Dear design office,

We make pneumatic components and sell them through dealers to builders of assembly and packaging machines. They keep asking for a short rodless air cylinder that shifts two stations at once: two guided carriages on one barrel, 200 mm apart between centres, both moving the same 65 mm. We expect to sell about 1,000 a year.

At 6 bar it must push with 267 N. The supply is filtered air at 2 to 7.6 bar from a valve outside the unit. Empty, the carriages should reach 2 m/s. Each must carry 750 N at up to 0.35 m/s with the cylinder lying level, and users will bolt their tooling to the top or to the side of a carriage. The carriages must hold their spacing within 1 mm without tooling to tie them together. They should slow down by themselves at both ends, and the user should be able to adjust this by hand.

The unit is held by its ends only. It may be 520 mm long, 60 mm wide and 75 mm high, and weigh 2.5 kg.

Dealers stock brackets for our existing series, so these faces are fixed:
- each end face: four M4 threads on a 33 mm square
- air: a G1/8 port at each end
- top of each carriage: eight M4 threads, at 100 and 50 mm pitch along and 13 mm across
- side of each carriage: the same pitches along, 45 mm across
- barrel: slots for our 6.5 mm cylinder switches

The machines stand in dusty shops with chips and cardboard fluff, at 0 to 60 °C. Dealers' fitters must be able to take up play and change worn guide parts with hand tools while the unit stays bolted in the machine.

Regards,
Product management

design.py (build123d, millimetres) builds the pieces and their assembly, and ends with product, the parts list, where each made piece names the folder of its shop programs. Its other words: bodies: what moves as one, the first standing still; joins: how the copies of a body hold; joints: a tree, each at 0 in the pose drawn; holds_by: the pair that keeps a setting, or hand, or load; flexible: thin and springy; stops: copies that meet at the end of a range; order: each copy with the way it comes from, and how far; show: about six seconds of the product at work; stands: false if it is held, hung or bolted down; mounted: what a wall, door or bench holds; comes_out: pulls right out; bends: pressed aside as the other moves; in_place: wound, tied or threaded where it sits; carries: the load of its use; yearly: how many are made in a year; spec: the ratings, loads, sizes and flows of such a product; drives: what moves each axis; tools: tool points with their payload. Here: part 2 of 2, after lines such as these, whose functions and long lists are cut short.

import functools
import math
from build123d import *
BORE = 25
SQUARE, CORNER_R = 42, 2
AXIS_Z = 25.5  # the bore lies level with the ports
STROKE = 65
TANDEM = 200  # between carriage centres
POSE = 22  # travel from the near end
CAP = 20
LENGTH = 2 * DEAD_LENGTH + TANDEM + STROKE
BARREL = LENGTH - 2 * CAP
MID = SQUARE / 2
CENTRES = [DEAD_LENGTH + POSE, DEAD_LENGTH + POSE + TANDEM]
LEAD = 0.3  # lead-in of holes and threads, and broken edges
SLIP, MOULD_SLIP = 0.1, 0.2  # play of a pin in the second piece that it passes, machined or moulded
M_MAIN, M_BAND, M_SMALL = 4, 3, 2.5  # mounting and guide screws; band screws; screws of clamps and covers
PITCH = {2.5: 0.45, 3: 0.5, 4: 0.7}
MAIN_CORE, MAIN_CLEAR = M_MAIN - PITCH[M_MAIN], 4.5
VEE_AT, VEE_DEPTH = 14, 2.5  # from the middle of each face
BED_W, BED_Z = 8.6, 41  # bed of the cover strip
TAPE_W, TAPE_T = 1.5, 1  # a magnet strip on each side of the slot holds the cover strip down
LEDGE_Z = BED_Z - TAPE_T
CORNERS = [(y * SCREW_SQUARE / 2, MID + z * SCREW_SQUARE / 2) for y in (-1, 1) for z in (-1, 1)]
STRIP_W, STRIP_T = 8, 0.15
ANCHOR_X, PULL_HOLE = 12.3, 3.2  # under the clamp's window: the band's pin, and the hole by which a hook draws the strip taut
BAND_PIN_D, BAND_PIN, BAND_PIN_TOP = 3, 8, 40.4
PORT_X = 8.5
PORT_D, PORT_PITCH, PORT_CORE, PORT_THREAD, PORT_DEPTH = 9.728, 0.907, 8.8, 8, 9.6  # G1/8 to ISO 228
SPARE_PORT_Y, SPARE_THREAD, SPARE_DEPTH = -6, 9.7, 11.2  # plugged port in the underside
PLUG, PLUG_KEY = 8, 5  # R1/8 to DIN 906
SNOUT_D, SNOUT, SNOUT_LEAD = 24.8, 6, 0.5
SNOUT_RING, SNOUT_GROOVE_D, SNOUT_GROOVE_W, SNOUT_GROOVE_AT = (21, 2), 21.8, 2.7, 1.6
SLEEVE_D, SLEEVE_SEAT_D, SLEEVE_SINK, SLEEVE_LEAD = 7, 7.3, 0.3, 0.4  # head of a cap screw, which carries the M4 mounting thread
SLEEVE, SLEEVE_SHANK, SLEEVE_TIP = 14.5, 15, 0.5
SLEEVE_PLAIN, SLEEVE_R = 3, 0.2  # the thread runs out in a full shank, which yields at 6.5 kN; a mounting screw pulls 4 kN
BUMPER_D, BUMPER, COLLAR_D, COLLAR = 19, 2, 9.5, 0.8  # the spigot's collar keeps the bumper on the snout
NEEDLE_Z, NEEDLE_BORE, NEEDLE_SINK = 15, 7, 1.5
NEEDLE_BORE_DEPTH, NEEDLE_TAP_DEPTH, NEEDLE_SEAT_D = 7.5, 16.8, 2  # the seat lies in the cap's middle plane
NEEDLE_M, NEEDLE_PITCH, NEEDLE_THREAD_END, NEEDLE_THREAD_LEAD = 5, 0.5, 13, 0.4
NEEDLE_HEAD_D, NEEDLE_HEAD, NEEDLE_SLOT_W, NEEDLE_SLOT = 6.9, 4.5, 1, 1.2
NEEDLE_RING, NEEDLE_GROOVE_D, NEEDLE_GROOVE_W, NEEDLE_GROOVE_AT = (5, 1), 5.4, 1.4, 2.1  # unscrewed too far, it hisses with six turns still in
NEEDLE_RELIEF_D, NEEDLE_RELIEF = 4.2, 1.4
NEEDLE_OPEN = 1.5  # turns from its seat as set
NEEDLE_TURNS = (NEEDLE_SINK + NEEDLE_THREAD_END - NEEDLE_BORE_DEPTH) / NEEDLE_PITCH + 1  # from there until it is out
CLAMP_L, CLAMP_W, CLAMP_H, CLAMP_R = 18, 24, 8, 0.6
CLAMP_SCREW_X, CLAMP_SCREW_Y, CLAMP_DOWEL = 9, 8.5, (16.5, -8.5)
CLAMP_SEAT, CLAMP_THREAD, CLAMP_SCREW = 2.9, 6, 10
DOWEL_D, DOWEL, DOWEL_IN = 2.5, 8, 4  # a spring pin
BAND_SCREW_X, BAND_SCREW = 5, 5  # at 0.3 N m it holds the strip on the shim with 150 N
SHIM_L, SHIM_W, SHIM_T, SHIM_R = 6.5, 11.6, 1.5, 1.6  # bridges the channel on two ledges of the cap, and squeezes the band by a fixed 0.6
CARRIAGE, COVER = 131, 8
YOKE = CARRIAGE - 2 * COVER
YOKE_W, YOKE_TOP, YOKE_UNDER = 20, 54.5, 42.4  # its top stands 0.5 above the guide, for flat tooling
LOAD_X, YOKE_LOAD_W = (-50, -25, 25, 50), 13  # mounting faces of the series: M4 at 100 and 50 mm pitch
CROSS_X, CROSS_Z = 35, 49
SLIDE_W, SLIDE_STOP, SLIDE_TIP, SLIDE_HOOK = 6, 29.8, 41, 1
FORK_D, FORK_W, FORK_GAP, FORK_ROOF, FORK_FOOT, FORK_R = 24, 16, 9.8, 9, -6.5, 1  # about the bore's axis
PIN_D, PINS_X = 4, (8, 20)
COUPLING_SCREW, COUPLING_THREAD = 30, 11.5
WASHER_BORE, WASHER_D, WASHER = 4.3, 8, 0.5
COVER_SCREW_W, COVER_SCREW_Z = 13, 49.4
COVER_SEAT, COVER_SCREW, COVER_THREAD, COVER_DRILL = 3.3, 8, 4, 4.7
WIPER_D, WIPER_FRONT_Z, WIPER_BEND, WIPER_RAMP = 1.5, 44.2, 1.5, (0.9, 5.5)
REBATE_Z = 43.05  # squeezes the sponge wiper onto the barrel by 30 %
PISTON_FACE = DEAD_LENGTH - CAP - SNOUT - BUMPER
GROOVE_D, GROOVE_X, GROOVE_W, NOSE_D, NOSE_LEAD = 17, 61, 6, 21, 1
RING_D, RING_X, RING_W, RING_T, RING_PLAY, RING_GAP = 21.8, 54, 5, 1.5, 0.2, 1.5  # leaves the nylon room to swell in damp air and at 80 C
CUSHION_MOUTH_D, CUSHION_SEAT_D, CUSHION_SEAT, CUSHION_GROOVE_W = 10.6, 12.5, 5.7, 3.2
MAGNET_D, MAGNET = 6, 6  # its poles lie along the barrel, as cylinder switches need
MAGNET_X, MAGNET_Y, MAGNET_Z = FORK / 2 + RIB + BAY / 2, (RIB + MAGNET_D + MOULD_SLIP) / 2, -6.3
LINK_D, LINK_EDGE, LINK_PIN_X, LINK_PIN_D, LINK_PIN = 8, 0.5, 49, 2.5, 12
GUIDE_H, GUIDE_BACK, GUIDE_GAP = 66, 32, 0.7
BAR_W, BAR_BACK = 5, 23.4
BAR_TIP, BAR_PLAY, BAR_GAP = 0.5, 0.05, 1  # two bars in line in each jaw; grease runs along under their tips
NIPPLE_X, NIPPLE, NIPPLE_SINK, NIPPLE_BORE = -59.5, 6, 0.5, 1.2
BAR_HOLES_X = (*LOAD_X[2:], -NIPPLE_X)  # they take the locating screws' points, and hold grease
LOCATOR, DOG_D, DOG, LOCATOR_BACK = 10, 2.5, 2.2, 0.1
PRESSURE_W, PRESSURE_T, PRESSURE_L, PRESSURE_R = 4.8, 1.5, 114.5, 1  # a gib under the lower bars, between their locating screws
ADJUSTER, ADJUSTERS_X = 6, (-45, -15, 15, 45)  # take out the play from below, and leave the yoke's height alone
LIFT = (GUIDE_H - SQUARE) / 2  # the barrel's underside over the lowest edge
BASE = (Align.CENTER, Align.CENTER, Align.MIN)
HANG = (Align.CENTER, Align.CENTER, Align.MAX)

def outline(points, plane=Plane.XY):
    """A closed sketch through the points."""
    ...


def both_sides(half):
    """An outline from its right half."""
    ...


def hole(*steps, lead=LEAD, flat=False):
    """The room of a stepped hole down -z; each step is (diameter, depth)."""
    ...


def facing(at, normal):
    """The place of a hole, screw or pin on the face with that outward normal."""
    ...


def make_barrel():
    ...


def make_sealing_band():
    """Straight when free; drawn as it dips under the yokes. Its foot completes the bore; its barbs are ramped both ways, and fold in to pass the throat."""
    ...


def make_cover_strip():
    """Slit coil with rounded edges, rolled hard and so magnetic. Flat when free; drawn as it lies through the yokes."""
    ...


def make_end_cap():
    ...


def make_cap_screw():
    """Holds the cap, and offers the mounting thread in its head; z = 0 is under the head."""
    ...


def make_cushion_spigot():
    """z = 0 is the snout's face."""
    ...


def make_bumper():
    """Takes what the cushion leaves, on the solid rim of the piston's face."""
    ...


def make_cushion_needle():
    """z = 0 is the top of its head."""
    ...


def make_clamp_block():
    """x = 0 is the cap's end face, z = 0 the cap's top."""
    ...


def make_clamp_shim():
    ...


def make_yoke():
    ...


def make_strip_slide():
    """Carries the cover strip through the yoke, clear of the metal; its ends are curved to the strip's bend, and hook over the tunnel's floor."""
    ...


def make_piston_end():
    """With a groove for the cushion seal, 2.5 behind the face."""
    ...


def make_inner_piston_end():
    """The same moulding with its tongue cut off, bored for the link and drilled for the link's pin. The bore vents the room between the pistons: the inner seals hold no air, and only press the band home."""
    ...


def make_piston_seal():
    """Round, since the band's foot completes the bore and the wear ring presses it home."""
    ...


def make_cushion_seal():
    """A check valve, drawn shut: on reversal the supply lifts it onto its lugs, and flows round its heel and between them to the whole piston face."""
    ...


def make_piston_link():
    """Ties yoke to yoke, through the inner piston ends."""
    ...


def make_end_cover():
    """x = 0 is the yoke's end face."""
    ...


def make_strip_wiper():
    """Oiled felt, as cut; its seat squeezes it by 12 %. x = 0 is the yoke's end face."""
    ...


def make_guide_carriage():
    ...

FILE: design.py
def make_bearing_bar():
    """A wear part: with its locating screws out it slides out along the groove, and the caps stay on. Its back lies on z = 0; x = 0 is the carriage's middle."""
    tip, side = MID - VEE_DEPTH + BAR_PLAY * math.sqrt(2) - BAR_BACK, BAR_W / 2
    section = both_sides([(BAR_TIP, tip + BAR_TIP), (side, tip + side), (side, -LEAD), (side - LEAD, 0)])
    with BuildPart() as bar:
        extrude(outline(section, Plane.YZ.offset(BAR_GAP / 2)), (CARRIAGE - BAR_GAP) / 2, dir=(1, 0, 0))
        with Locations(*[(x, 0, 0) for x in BAR_HOLES_X]):
            Hole((DOG_D + SLIP) / 2)
    return bar.part


def make_pressure_strip():
    with BuildPart() as strip:
        with BuildSketch():
            RectangleRounded(PRESSURE_L, PRESSURE_W, PRESSURE_R)
        extrude(amount=PRESSURE_T)
    return strip.part


# ---------------------------------------------------------------- Bought parts
SOCKET = {2.5: 2, 3: 2.5, 4: 3}
HEAD = {2.5: 4.5, 3: 5.5, 4: 7}


def make_socket_screw(m, length):
    with BuildPart() as screw:
        Cylinder(HEAD[m] / 2, m, align=BASE)
        chamfer(screw.edges().sort_by(Axis.Z)[-1], m / 10)
        Cylinder(m / 2, length, align=HANG)
        chamfer(screw.edges().sort_by(Axis.Z)[0], 0.12 * m)
        with BuildSketch(Plane.XY.offset(m)):
            RegularPolygon(SOCKET[m] / 2, 6, major_radius=False)
        extrude(amount=-0.55 * m, mode=Mode.SUBTRACT)
    return screw.part


def make_set_screw(m, length, key=None):
    with BuildPart() as screw:
        Cylinder(m / 2, length, align=HANG)
        chamfer(screw.edges().sort_by(Axis.Z)[0], 0.12 * m)
        with BuildSketch():
            RegularPolygon((key or m / 2) / 2, 6, major_radius=False)
        extrude(amount=-m / 2, mode=Mode.SUBTRACT)
    return screw.part


def make_locating_screw():
    with BuildPart() as screw:
        add(make_set_screw(M_MAIN, LOCATOR - DOG))
        with Locations((0, 0, -LOCATOR)):
            Cylinder(DOG_D / 2, DOG, align=BASE)
    return screw.part


def make_grease_nipple():
    # Its ball and spring are not drawn
    with BuildPart() as nipple:
        Cylinder(M_MAIN / 2, NIPPLE, align=HANG)
        chamfer(nipple.edges().sort_by(Axis.Z)[0], 0.12 * M_MAIN)
        add(hole((NIPPLE_BORE, NIPPLE), lead=(MAIN_CORE - NIPPLE_BORE) / 2), mode=Mode.SUBTRACT)
    return nipple.part


def make_wear_ring():
    """Split, as it lies sprung into its groove."""
    with BuildPart() as ring:
        Cylinder(RING_D / 2 + RING_T, RING_W, align=BASE)
        Hole(RING_D / 2)
        chamfer(ring.edges().filter_by(GeomType.CIRCLE).group_by(SortBy.RADIUS)[-1], LEAD)
        with Locations((0, RING_D / 2, RING_W / 2)):
            Box(RING_GAP, 4 * RING_T, 2 * RING_W, rotation=(0, 30, 0), mode=Mode.SUBTRACT)
    return ring.part


def make_magnet_strip():
    with BuildPart() as tape:
        Box(BARREL, TAPE_W, TAPE_T, align=BASE)
    return tape.part


def make_lock_washer():
    # Its teeth are pressed flat and not drawn
    with BuildPart() as washer:
        Cylinder(WASHER_D / 2, WASHER, align=BASE)
        Hole(WASHER_BORE / 2)
    return washer.part


def make_spring_pin(d, length):
    """As squeezed by its drilled hole; free, it is 0.3 to 0.6 larger."""
    with BuildPart() as pin:
        add(make_pin(d, length))
        Hole(0.3 * d)
        Box(d, d / 10, length, align=(Align.MIN, Align.CENTER, Align.MIN), mode=Mode.SUBTRACT)
    return pin.part


def make_pin(d, length, edge=None):
    with BuildPart() as pin:
        Cylinder(d / 2, length, align=BASE)
        chamfer(pin.edges().filter_by(GeomType.CIRCLE), edge or d / 10)
    return pin.part


def make_o_ring(bore, cord):
    with BuildPart() as ring:
        Torus((bore + cord) / 2, cord / 2)
    return ring.part


def make_wiper_ring():
    """An endless cord, as it lies stretched round yoke and covers."""
    x, y, low = CARRIAGE / 2 - WIPER_D / 2, (YOKE_W - WIPER_D) / 2, (SQUARE + REBATE_Z) / 2
    knee, crest = (YOKE / 2 + x for x in WIPER_RAMP)
    half = [(0, -y, low), (knee, -y, low), (crest, -y, WIPER_FRONT_Z), (x, -y, WIPER_FRONT_Z), (x, y, WIPER_FRONT_Z), (crest, y, WIPER_FRONT_Z), (knee, y, low), (0, y, low)]
    with BuildPart() as ring:
        with BuildLine() as way:
            FilletPolyline(*half, radius=WIPER_BEND)
        with BuildSketch(Plane(origin=half[0], z_dir=(1, 0, 0))):
            Circle(WIPER_D / 2)
        sweep(path=way.wire())
        mirror(about=Plane.YZ)
    return ring.part


if __name__ == "__main__":
    barrel, cap, cap_screw, spigot, needle = make_barrel(), make_end_cap(), make_cap_screw(), make_cushion_spigot(), make_cushion_needle()
    block, shim, band, strip = make_clamp_block(), make_clamp_shim(), make_sealing_band(), make_cover_strip()
    yoke, outer_end, inner_end, link = make_yoke(), make_piston_end(), make_inner_piston_end(), make_piston_link()
    piston_seal, cushion_seal, cover, wiper = make_piston_seal(), make_cushion_seal(), make_end_cover(), make_wiper_ring()
    guide, bar, pressure_strip = make_guide_carriage(), make_bearing_bar(), make_pressure_strip()
    snout_ring, needle_ring, plug = make_o_ring(*SNOUT_RING), make_o_ring(*NEEDLE_RING), make_set_screw(PORT_D, PLUG, PLUG_KEY)
    clamp_screw, cover_screw = make_socket_screw(M_SMALL, CLAMP_SCREW), make_socket_screw(M_SMALL, COVER_SCREW)
    coupling_screw, band_screw, adjuster = make_socket_screw(M_MAIN, COUPLING_SCREW), make_set_screw(M_BAND, BAND_SCREW), make_set_screw(M_MAIN, ADJUSTER)
    dowel, piston_pin, link_pin = make_spring_pin(DOWEL_D, DOWEL), make_spring_pin(PIN_D, FORK_W), make_spring_pin(LINK_PIN_D, LINK_PIN)
    magnet, locator, washer = make_pin(MAGNET_D, MAGNET, 0.2), make_locating_screw(), make_lock_washer()
    bumper, slide, felt, wear_ring = make_bumper(), make_strip_slide(), make_strip_wiper(), make_wear_ring()
    tape, nipple, band_pin = make_magnet_strip(), make_grease_nipple(), make_spring_pin(BAND_PIN_D, BAND_PIN)

    frame = Location((0, 0, LIFT))
    caps = [frame, frame * Location((LENGTH, 0, 0), (0, 0, 180))]
    carriages = [frame * Location((x, 0, 0)) for x in CENTRES]
    ends = [at * Rot(0, 0, turn) for at in carriages for turn in (180, 0)]
    pistons = [at * Pos(0, 0, AXIS_Z) for at in ends]
    outer, inner = [pistons[0], pistons[3]], [pistons[1], pistons[2]]
    jaws = [at * Pos(0, VEE_AT, MID) * Rot(turn, 0, 0) for at in carriages for turn in (0, 180)]
    upper, lower = jaws[::2], jaws[1::2]
    along, toward, away = (1, 0, 0), (0, -1, 0), (0, 1, 0)

    assembly = Compound(children=[
        frame * Pos(CAP, 0, 0) * barrel,  # Barrel-1
        frame * band,  # Sealing band-1
        frame * strip,  # Cover strip-1
        *[frame * Pos(LENGTH / 2, s * (BED_W - TAPE_W) / 2, LEDGE_Z) * tape for s in (-1, 1)],  # Magnet strip
        *[at * cap for at in caps],  # End cap
        *[at * facing((SLEEVE + SLEEVE_SINK, y, z), (-1, 0, 0)) * cap_screw for at in caps for y, z in CORNERS],  # Cap screw
        *[at * facing((CAP + SNOUT_GROOVE_AT + SNOUT_GROOVE_W / 2, 0, AXIS_Z), along) * snout_ring for at in caps],  # Snout ring
        *[at * facing((CAP + SNOUT, 0, AXIS_Z), along) * spigot for at in caps],  # Cushion spigot
        *[at * facing((CAP + SNOUT, 0, AXIS_Z), along) * bumper for at in caps],  # Bumper
        *[at * facing((PORT_X, MID - NEEDLE_SINK, NEEDLE_Z), away) * needle for at in caps],  # Cushion needle
        *[at * facing((PORT_X, MID - NEEDLE_SINK - NEEDLE_GROOVE_AT - NEEDLE_GROOVE_W / 2, NEEDLE_Z), away) * needle_ring for at in caps],  # Needle ring
        *[at * facing((PORT_X, SPARE_PORT_Y, LEAD), (0, 0, -1)) * plug for at in caps],  # Port plug
        *[at * Pos(0, 0, SQUARE) * block for at in caps],  # Clamp block
        *[at * Pos(BAND_SCREW_X, 0, SQUARE - SHIM_T) * shim for at in caps],  # Clamp shim
        *[at * Pos(ANCHOR_X, 0, BAND_PIN_TOP - BAND_PIN) * band_pin for at in caps],  # Band pin
        *[at * Pos(*CLAMP_DOWEL, SQUARE - DOWEL_IN) * dowel for at in caps],  # Clamp dowel
        *[at * Pos(CLAMP_SCREW_X, s * CLAMP_SCREW_Y, SQUARE + CLAMP_H - CLAMP_SEAT) * clamp_screw for at in caps for s in (-1, 1)],  # Clamp screw
        *[at * Pos(BAND_SCREW_X, 0, SQUARE + STRIP_T + BAND_SCREW) * band_screw for at in caps],  # Band screw
        *[at * yoke for at in carriages],  # Yoke
        *[at * slide for at in carriages],  # Strip slide
        *[at * outer_end for at in outer],  # Piston end
        *[at * inner_end for at in inner],  # Inner piston end
        *[at * facing((x, FORK_W / 2, 0), toward) * piston_pin for at in pistons for x in PINS_X],  # Piston pin
        *[at * facing((GROOVE_X, 0, 0), along) * piston_seal for at in pistons],  # Piston seal
        *[at * facing((RING_X + RING_PLAY / 2, 0, 0), along) * wear_ring for at in pistons],  # Wear ring
        *[at * facing((PISTON_FACE - CUSHION_SEAT, 0, 0), along) * cushion_seal for at in outer],  # Cushion seal
        *[at * facing((MAGNET_X - MAGNET / 2, MAGNET_Y, MAGNET_Z), along) * magnet for at in pistons],  # Magnet
        inner[0] * Pos(TANDEM / 2, 0, 0) * Rot(0, 90, 0) * link,  # Piston link-1
        *[at * facing((LINK_PIN_X, LINK_PIN / 2, 0), toward) * link_pin for at in inner],  # Link pin
        *[at * Pos(YOKE / 2, 0, 0) * cover for at in ends],  # End cover
        *[at * Pos(YOKE / 2, 0, 0) * felt for at in ends],  # Strip wiper
        *[at * facing((CARRIAGE / 2 - COVER_SEAT, s * COVER_SCREW_W / 2, COVER_SCREW_Z), along) * cover_screw for at in ends for s in (-1, 1)],  # Cover screw
        *[at * wiper for at in carriages],  # Wiper ring
        *[at * Pos(0, 0, MID) * guide for at in carriages],  # Guide carriage
        *[at * Location((0, 0, BAR_BACK), (0, 0, turn)) * bar for at in jaws for turn in (180, 0)],  # Bearing bar
        *[at * Pos(x, 0, BAR_BACK + LOCATOR_BACK + LOCATOR - DOG) * locator for at, places in zip(jaws, 2 * (LOAD_X, (NIPPLE_X, -NIPPLE_X))) for x in places],  # Locating screw
        *[at * Pos(NIPPLE_X, 0, GUIDE_H / 2 - NIPPLE_SINK) * nipple for at in upper],  # Grease nipple
        *[at * Pos(0, 0, BAR_BACK) * pressure_strip for at in lower],  # Pressure strip
        *[at * Pos(x, 0, BAR_BACK + PRESSURE_T + ADJUSTER) * adjuster for at in lower for x in ADJUSTERS_X],  # Adjusting screw
        *[at * facing((s * CROSS_X, -YOKE_W / 2, CROSS_Z), toward) * washer for at in carriages for s in (-1, 1)],  # Lock washer
        *[at * facing((s * CROSS_X, -YOKE_W / 2 - WASHER, CROSS_Z), toward) * coupling_screw for at in carriages for s in (-1, 1)],  # Coupling screw
    ])


def copies(name, *numbers):
    return [f"{name}-{n}" for n in numbers]


def made(name, material, finish, **more):
    return {name: {"folder": name.lower().replace(" ", "_"), "material": material, "finish": finish, **more}}


def thread(male, d, pitch, start, end):
    return {"male": male, "d": d, "pitch": pitch, "from": start, "to": end}


def put(names, way, travel):
    return {"put": names, "from": way, "travel": travel}


UP, DOWN, NEAR, FAR, FRONT, BACK = [0, 0, 1], [0, 0, -1], [-1, 0, 0], [1, 0, 0], [0, -1, 0], [0, 1, 0]
PISTON_ENDS = ["Piston end-1", "Inner piston end-1", "Inner piston end-2", "Piston end-2"]
AXIS = LIFT + AXIS_Z
THRUST, LOAD, TOP_BAR = 267, 750, 7.6  # N at 6 bar, N on each carriage up to 0.35 m/s, highest supply
#   With 750 N on both carriages the vees take 2,120 N and drag 170 N of the 267; the upper bars run at 1.5 MPa and 0.5 MPa m/s.
#   Hung on the guides' backs instead, the same load is borne at rest, and takes 322 N to move.
# Cushions: 20 mm on 450 mm2 take 2 J against 6 bar (the bare carriages at 2 m/s), and 3 J behind the rated load (at 0.2 m/s); the bumpers take 0.5 J more.
#   As in the series, a load that arrives with more is throttled, or ends on shock absorbers of the machine.


def piston_end_steps(n):
    out, side = (NEAR, FRONT) if n % 2 else (FAR, BACK)
    steps = [{"put": [PISTON_ENDS[n - 1]]}, put([f"Magnet-{n}"], side, 15), put([f"Wear ring-{n}"], out, 22), put([f"Piston seal-{n}"], out, 15)]
    if n in (1, 4):
        steps.append(put([f"Cushion seal-{n // 4 + 1}"], out, 8))
    return {"group": f"piston end {n}", "steps": steps}


def cover_steps(n):
    out, back = (NEAR, FAR) if n % 2 else (FAR, NEAR)
    return [{"group": f"cover {n}", "steps": [{"put": [f"End cover-{n}"]}, put([f"Strip wiper-{n}"], back, 8)]},
            put([f"@cover {n}"], out, 12), put(copies("Cover screw", 2 * n - 1, 2 * n), out, 12)]


def piston_steps(n):
    """Each carriage gets its outer piston and its covers before the two are linked, while a driver still reaches both its ends."""
    end, out, pins = (1, NEAR, (1, 2)) if n == 1 else (4, FAR, (7, 8))
    return {"group": f"piston {n}", "steps": [
        {"put": [f"Yoke-{n}"]}, {"put": [f"Strip slide-{n}"], "path": [[0, 0, SLIDE_HOOK + SLIP], [-CARRIAGE, 0, 0]]},
        piston_end_steps(end), put([f"@piston end {end}"], out, 65), put(copies("Piston pin", *pins), BACK, 25),
        *cover_steps(2 * n - 1), *cover_steps(2 * n), put([f"Wiper ring-{n}"], UP, 15)]}


def link_steps():
    """The inner piston ends are pinned on the link before it enters the yokes."""
    return {"group": "link", "steps": [
        {"put": ["Piston link-1"]}, piston_end_steps(2), put(["@piston end 2"], NEAR, 80),
        piston_end_steps(3), put(["@piston end 3"], FAR, 80), put(copies("Link pin", 1, 2), FRONT, 25)]}


def guide_steps(n):
    return {"group": f"guide {n}", "steps": [
        {"put": [f"Guide carriage-{n}"]}, put([f"Pressure strip-{n}"], NEAR, CARRIAGE),
        put(copies("Bearing bar", 4 * n - 3, 4 * n - 1), NEAR, 70), put(copies("Bearing bar", 4 * n - 2, 4 * n), FAR, 70),
        put([f"Grease nipple-{n}", *copies("Locating screw", *range(6 * n - 5, 6 * n - 1))], UP, 15),
        put([*copies("Locating screw", 6 * n - 1, 6 * n), *copies("Adjusting screw", *range(4 * n - 3, 4 * n + 1))], DOWN, 15)]}


def cap_steps(n):
    inward, side = (FAR, BACK) if n == 1 else (NEAR, FRONT)
    return {"group": f"cap {n}", "steps": [
        {"put": [f"End cap-{n}"]}, put([f"Snout ring-{n}"], inward, 10), put([f"Bumper-{n}"], inward, 10), put([f"Cushion spigot-{n}"], inward, 15),
        put([f"Port plug-{n}"], DOWN, 10), put([f"Clamp dowel-{n}"], UP, 8),
        {"group": f"needle {n}", "steps": [{"put": [f"Cushion needle-{n}"]}, put([f"Needle ring-{n}"], side, 8)]}, put([f"@needle {n}"], side, 25)]}


# Air is the only supply: 2 to 7.6 bar from an outside 5/2 valve to the two G1/8 side ports. No cables, boards or switches are fitted.
# A carriage stops 14.5 mm from the clamp block, as in the series; the machine that it is built into guards that gap.
product = {
    "name": "Rodless band cylinder, 25 mm bore, guided tandem",
    "yearly": 1000,
    "pieces": {
        **made("Barrel", "aluminium 6063-T6", "aluminium"),
        **made("End cap", "aluminium 6061-T6", "aluminium", threads=[thread(False, NEEDLE_M, NEEDLE_PITCH, [PORT_X, MID - NEEDLE_BORE_DEPTH, NEEDLE_Z], [PORT_X, MID - NEEDLE_TAP_DEPTH, NEEDLE_Z])]),
        **made("Cap screw", "stainless steel 420", "stainless steel", threads=[thread(True, M_MAIN, PITCH[M_MAIN], [0, 0, -SLEEVE_PLAIN], [0, 0, -SLEEVE_SHANK])]),
        **made("Cushion spigot", "aluminium 6061-T6", "aluminium"),
        **made("Bumper", "rubber NBR", "black rubber"),
        **made("Cushion needle", "brass C360", "nickel", threads=[thread(True, NEEDLE_M, NEEDLE_PITCH, [0, 0, -NEEDLE_HEAD - NEEDLE_RELIEF], [0, 0, -NEEDLE_THREAD_END])]),
        **made("Clamp block", "aluminium 6061-T6", "#686763 anodised aluminium"),
        **made("Clamp shim", "stainless spring steel 301", "stainless steel"),
        **made("Cover strip", "stainless spring steel 301", "stainless steel", flexible=True),
        **made("Yoke", "aluminium 6063-T6", "aluminium"),
        **made("Strip slide", "acetal (POM)", "#d8d8d4 plastic"),
        **made("Piston end", "PA6", "#e4e0c8 plastic"),
        **made("Inner piston end", "PA6", "#e4e0c8 plastic"),
        **made("Piston seal", "TPU", "#2f6f66 plastic"),
        **made("Cushion seal", "TPU", "#2f6f66 plastic"),
        **made("Piston link", "aluminium 6061-T6", "aluminium"),
        **made("End cover", "PA6", "#858684 plastic"),
        **made("Strip wiper", "felt", "#55534e felt"),
        **made("Guide carriage", "aluminium 6063-T6", "aluminium"),
        **made("Bearing bar", "acetal (POM)", "#d8d8d4 plastic"),
        **made("Pressure strip", "stainless spring steel 301", "stainless steel"),
        "Sealing band": {"bought": "sealing band for a 25 mm slotted bore, polyurethane of 95 Shore A co-extruded round steel strands, by the metre", "material": "TPU", "finish": "#1c2430 plastic"},
        "Magnet strip": {"bought": f"flexible magnet strip {TAPE_W} x {TAPE_T}, self-adhesive, by the metre", "material": "rubber NBR", "finish": "black rubber"},
        "Wear ring": {"bought": f"split piston guide ring for a {BORE} mm bore, {RING_W} x {RING_T}", "material": "acetal (POM)", "finish": "black plastic", "flexible": True},
        "Grease nipple": {"bought": f"flush funnel grease nipple DIN 3405, M{M_MAIN}", "material": "free-cutting steel 11SMnPb30", "finish": "zinc steel",
                          "threads": [thread(True, M_MAIN, PITCH[M_MAIN], [0, 0, 0], [0, 0, -NIPPLE])]},
        "Wiper ring": {"bought": "endless round cord 1.5 x 285, NBR sponge with a closed skin", "material": "foam", "finish": "black rubber"},
        "Snout ring": {"bought": "ORING {}x{}".format(*SNOUT_RING), "material": "rubber NBR"},
        "Needle ring": {"bought": "ORING {}x{}".format(*NEEDLE_RING), "material": "rubber NBR"},
        # The plug's taper thread is drawn parallel
        "Port plug": {"bought": "socket plug DIN 906 R1/8, brass, precoated with sealant", "material": "brass C360", "finish": "nickel", "threads": [thread(True, PORT_D, PORT_PITCH, [0, 0, 0], [0, 0, -PLUG])]},
        "Magnet": {"bought": f"MAGNET {MAGNET_D}x{MAGNET}"},
        **{name: {"bought": f"slotted spring pin ISO 8752, {d} x {length}", "material": "spring steel", "finish": "blackened steel"}
           for name, d, length in (("Clamp dowel", DOWEL_D, DOWEL), ("Band pin", BAND_PIN_D, BAND_PIN), ("Piston pin", PIN_D, FORK_W), ("Link pin", LINK_PIN_D, LINK_PIN))},
        "Lock washer": {"bought": f"serrated lock washer DIN 6798 A {WASHER_BORE}", "material": "spring steel", "finish": "blackened steel"},
        "Locating screw": {"bought": f"dog-point set screw ISO 4028, M{M_MAIN} x {LOCATOR}", "material": "alloy steel 42CrMo4", "finish": "blackened steel",
                           "threads": [thread(True, M_MAIN, PITCH[M_MAIN], [0, 0, 0], [0, 0, DOG - LOCATOR])]},
        "Clamp screw": {"bought": f"ISO4762 M{M_SMALL}x{CLAMP_SCREW}", "finish": "stainless steel"},
        "Cover screw": {"bought": f"ISO4762 M{M_SMALL}x{COVER_SCREW}", "finish": "stainless steel"},
        "Coupling screw": {"bought": f"ISO4762 M{M_MAIN}x{COUPLING_SCREW}", "finish": "zinc steel"},
        "Band screw": {"bought": f"ISO4026 M{M_BAND}x{BAND_SCREW}", "finish": "blackened steel"},
        "Adjusting screw": {"bought": f"ISO4026 M{M_MAIN}x{ADJUSTER}", "finish": "blackened steel"},
    },
    "bodies": {
        "barrel": ["Barrel-1"],
        "carriages": [
            *PISTON_ENDS, "Piston link-1",
            *[c for name in ("Yoke", "Strip slide", "Cushion seal", "Link pin", "Wiper ring", "Guide carriage", "Pressure strip", "Grease nipple") for c in copies(name, 1, 2)],
            *[c for name in ("Piston seal", "Wear ring", "Magnet", "End cover", "Strip wiper", "Lock washer", "Coupling screw") for c in copies(name, *range(1, 5))],
            *[c for name in ("Piston pin", "Cover screw", "Bearing bar", "Adjusting screw") for c in copies(name, *range(1, 9))],
            *copies("Locating screw", *range(1, 13))],
        "near needle": ["Cushion needle-1", "Needle ring-1"],
        "far needle": ["Cushion needle-2", "Needle ring-2"],
    },
    "joins": [
        *[[f"{name}-{n}", f"End cap-{n}", "press"] for name in ("Cushion spigot", "Clamp dowel", "Band pin") for n in (1, 2)],
        *[[f"Magnet strip-{n}", "Barrel-1", "glue"] for n in (1, 2)],
        *[[f"Piston pin-{n + 1}", f"Yoke-{n // 4 + 1}", "press"] for n in range(8)],
        *[[f"Link pin-{n}", "Piston link-1", "press"] for n in (1, 2)],
        *[[f"Magnet-{n + 1}", end, "press"] for n, end in enumerate(PISTON_ENDS)],
        # The guides' screws are set in removable thread locker; so are the cap, clamp, cover and band screws, which are held here by their threads alone
        *[[f"Locating screw-{n + 1}", f"Guide carriage-{n // 6 + 1}", "glue"] for n in range(12)],
        *[[f"Grease nipple-{n}", f"Guide carriage-{n}", "glue"] for n in (1, 2)],
        *[[f"Adjusting screw-{n + 1}", f"Guide carriage-{n // 4 + 1}", "glue"] for n in range(8)],
    ],
    "joints": [
        {"name": "travel", "type": "slide", "on": "barrel", "moves": "carriages", "at": [CENTRES[0], 0, AXIS], "axis": FAR, "range": [-POSE, STROKE - POSE]},
        *[{"name": f"{end} cushion", "type": "screw", "on": "barrel", "moves": f"{end} needle", "at": [x, 0, LIFT + NEEDLE_Z], "axis": way, "pitch": NEEDLE_PITCH,
           "range": [-360 * NEEDLE_OPEN, 360 * NEEDLE_TURNS], "comes_out": True, "holds_by": [f"Needle ring-{n}", f"End cap-{n}"]}
          for n, end, x, way in ((1, "near", PORT_X, BACK), (2, "far", LENGTH - PORT_X, FRONT))],
    ],
    "stops": [
        {"joint": "travel", "at": -POSE, "between": ["Piston end-1", "Bumper-1"]},
        {"joint": "travel", "at": STROKE - POSE, "between": ["Piston end-2", "Bumper-2"]},
        {"joint": "near cushion", "at": -360 * NEEDLE_OPEN, "between": ["Cushion needle-1", "End cap-1"]},
        {"joint": "far cushion", "at": -360 * NEEDLE_OPEN, "between": ["Cushion needle-2", "End cap-2"]},
    ],
    "bends": [  # The bands' dips and humps travel with the pistons; they are drawn in one place, and pressed aside from there
        *[["Sealing band-1", other] for other in (*copies("Yoke", 1, 2), *PISTON_ENDS, *copies("Piston seal", 1, 2, 3, 4), *copies("Wear ring", 1, 2, 3, 4), *copies("Cushion seal", 1, 2))],
        *[["Cover strip-1", other] for other in (*copies("Yoke", 1, 2), *copies("Strip slide", 1, 2), *copies("End cover", 1, 2, 3, 4), *copies("Strip wiper", 1, 2, 3, 4), *copies("Wiper ring", 1, 2))],
    ],
    "drives": [{"joint": "travel", "by": ["Barrel-1", "Piston end-1"], "rated": THRUST, "peak": round(THRUST * TOP_BAR / 6), "speed": 2000, "brake": False}],
    "tools": [{"on": f"Guide carriage-{n + 1}", "at": [x, VEE_AT, GUIDE_H], "payload_kg": LOAD / 10} for n, x in enumerate(CENTRES)],
    "carries": [{"on": [f"Guide carriage-{n}"], "newtons": LOAD} for n in (1, 2)],
    "order": [
        {"put": ["Barrel-1"]}, put(copies("Magnet strip", 1, 2), UP, 5),
        {"group": "pistons", "steps": [
            piston_steps(1), {"put": ["@piston 1"]}, link_steps(), put(["@link"], FAR, 40), put(copies("Piston pin", 3, 4), BACK, 25),
            piston_steps(2), put(["@piston 2"], FAR, 40), put(copies("Piston pin", 5, 6), BACK, 25),
            {"put": ["Sealing band-1"], "in_place": "threaded"}, {"put": ["Cover strip-1"], "in_place": "threaded"}]},
        put(["@pistons"], NEAR, LENGTH),
        guide_steps(1), put(["@guide 1"], NEAR, CENTRES[0] + CARRIAGE / 2),
        guide_steps(2), put(["@guide 2"], FAR, LENGTH - CENTRES[1] + CARRIAGE / 2),
        put(copies("Lock washer", 1, 2, 3, 4), FRONT, 5), put(copies("Coupling screw", 1, 2, 3, 4), FRONT, 35),
        cap_steps(1), put(["@cap 1"], NEAR, 60), put(copies("Cap screw", 1, 2, 3, 4), NEAR, 35),
        cap_steps(2), put(["@cap 2"], FAR, 60), put(copies("Cap screw", 5, 6, 7, 8), FAR, 35),
        put(copies("Band pin", 1, 2), UP, 15), put(copies("Clamp shim", 1, 2), UP, 8), put(copies("Clamp block", 1, 2), UP, 10),
        put(copies("Clamp screw", 1, 2, 3, 4), UP, 15), put(copies("Band screw", 1, 2), UP, 10),
    ],
    "show": [
        {"move": {"travel": STROKE - POSE}, "seconds": 1.2},
        {"move": {"travel": -POSE}, "seconds": 1.5},
        {"move": {"near cushion": -180, "far cushion": -180}, "seconds": 0.8},
        {"move": {"travel": STROKE - POSE}, "seconds": 1.5},
        {"move": {"travel": 0, "near cushion": 0, "far cushion": 0}, "seconds": 1.2},
    ],
    "stands": False,
    "mounted": copies("End cap", 1, 2),
    "spec": {
        "size": [LENGTH, MID + GUIDE_BACK, LIFT + YOKE_TOP],
        "grams": 2270,
        "mates": [["End cap-1", "G1/8"], ["End cap-2", "G1/8"], ["Cap screw-1", "M4"], ["Yoke-1", "M4"], ["Guide carriage-1", "M4"]],
        "work": [{"drive": "travel", "by": "fluid", "out": "travel", "travel": STROKE, "newtons": THRUST, "rated": round(0.6 * math.pi * BORE**2 / 4)}],
        "loads": [{"in": "Barrel-1", "bar": TOP_BAR},
                  *[{"on": f"Guide carriage-{n + 1}", "newtons": LOAD, "way": DOWN, "at": [x, GUIDE_BACK, LIFT + MID]} for n, x in enumerate(CENTRES)]],
        "flows": [
            {"of": "air", "bar": TOP_BAR, "in": [PORT_X, 2 - MID, AXIS], "out": [CAP + SNOUT + 4, 8, AXIS], "open": {"travel": STROKE / 2 - POSE}, "bore": 4},
            {"of": "air", "bar": TOP_BAR, "in": [LENGTH - PORT_X, MID - 2, AXIS], "out": [LENGTH - CAP - SNOUT - 4, 8, AXIS], "bore": 4},
            {"of": "air", "bar": TOP_BAR, "in": [CAP + SNOUT + BUMPER + 3, 8, AXIS], "out": [PORT_X, 2 - MID, AXIS],
             "open": {"travel": 6 - POSE, "near cushion": 1080}, "shut": {"travel": 6 - POSE, "near cushion": -360 * NEEDLE_OPEN}},
            {"of": "air", "bar": TOP_BAR, "in": [LENGTH - CAP - SNOUT - BUMPER - 3, -8, AXIS], "out": [LENGTH - PORT_X, MID - 2, AXIS],
             "open": {"travel": STROKE - POSE - 6, "far cushion": 1080}, "shut": {"travel": STROKE - POSE - 6, "far cushion": -360 * NEEDLE_OPEN}},
        ],
    },
}
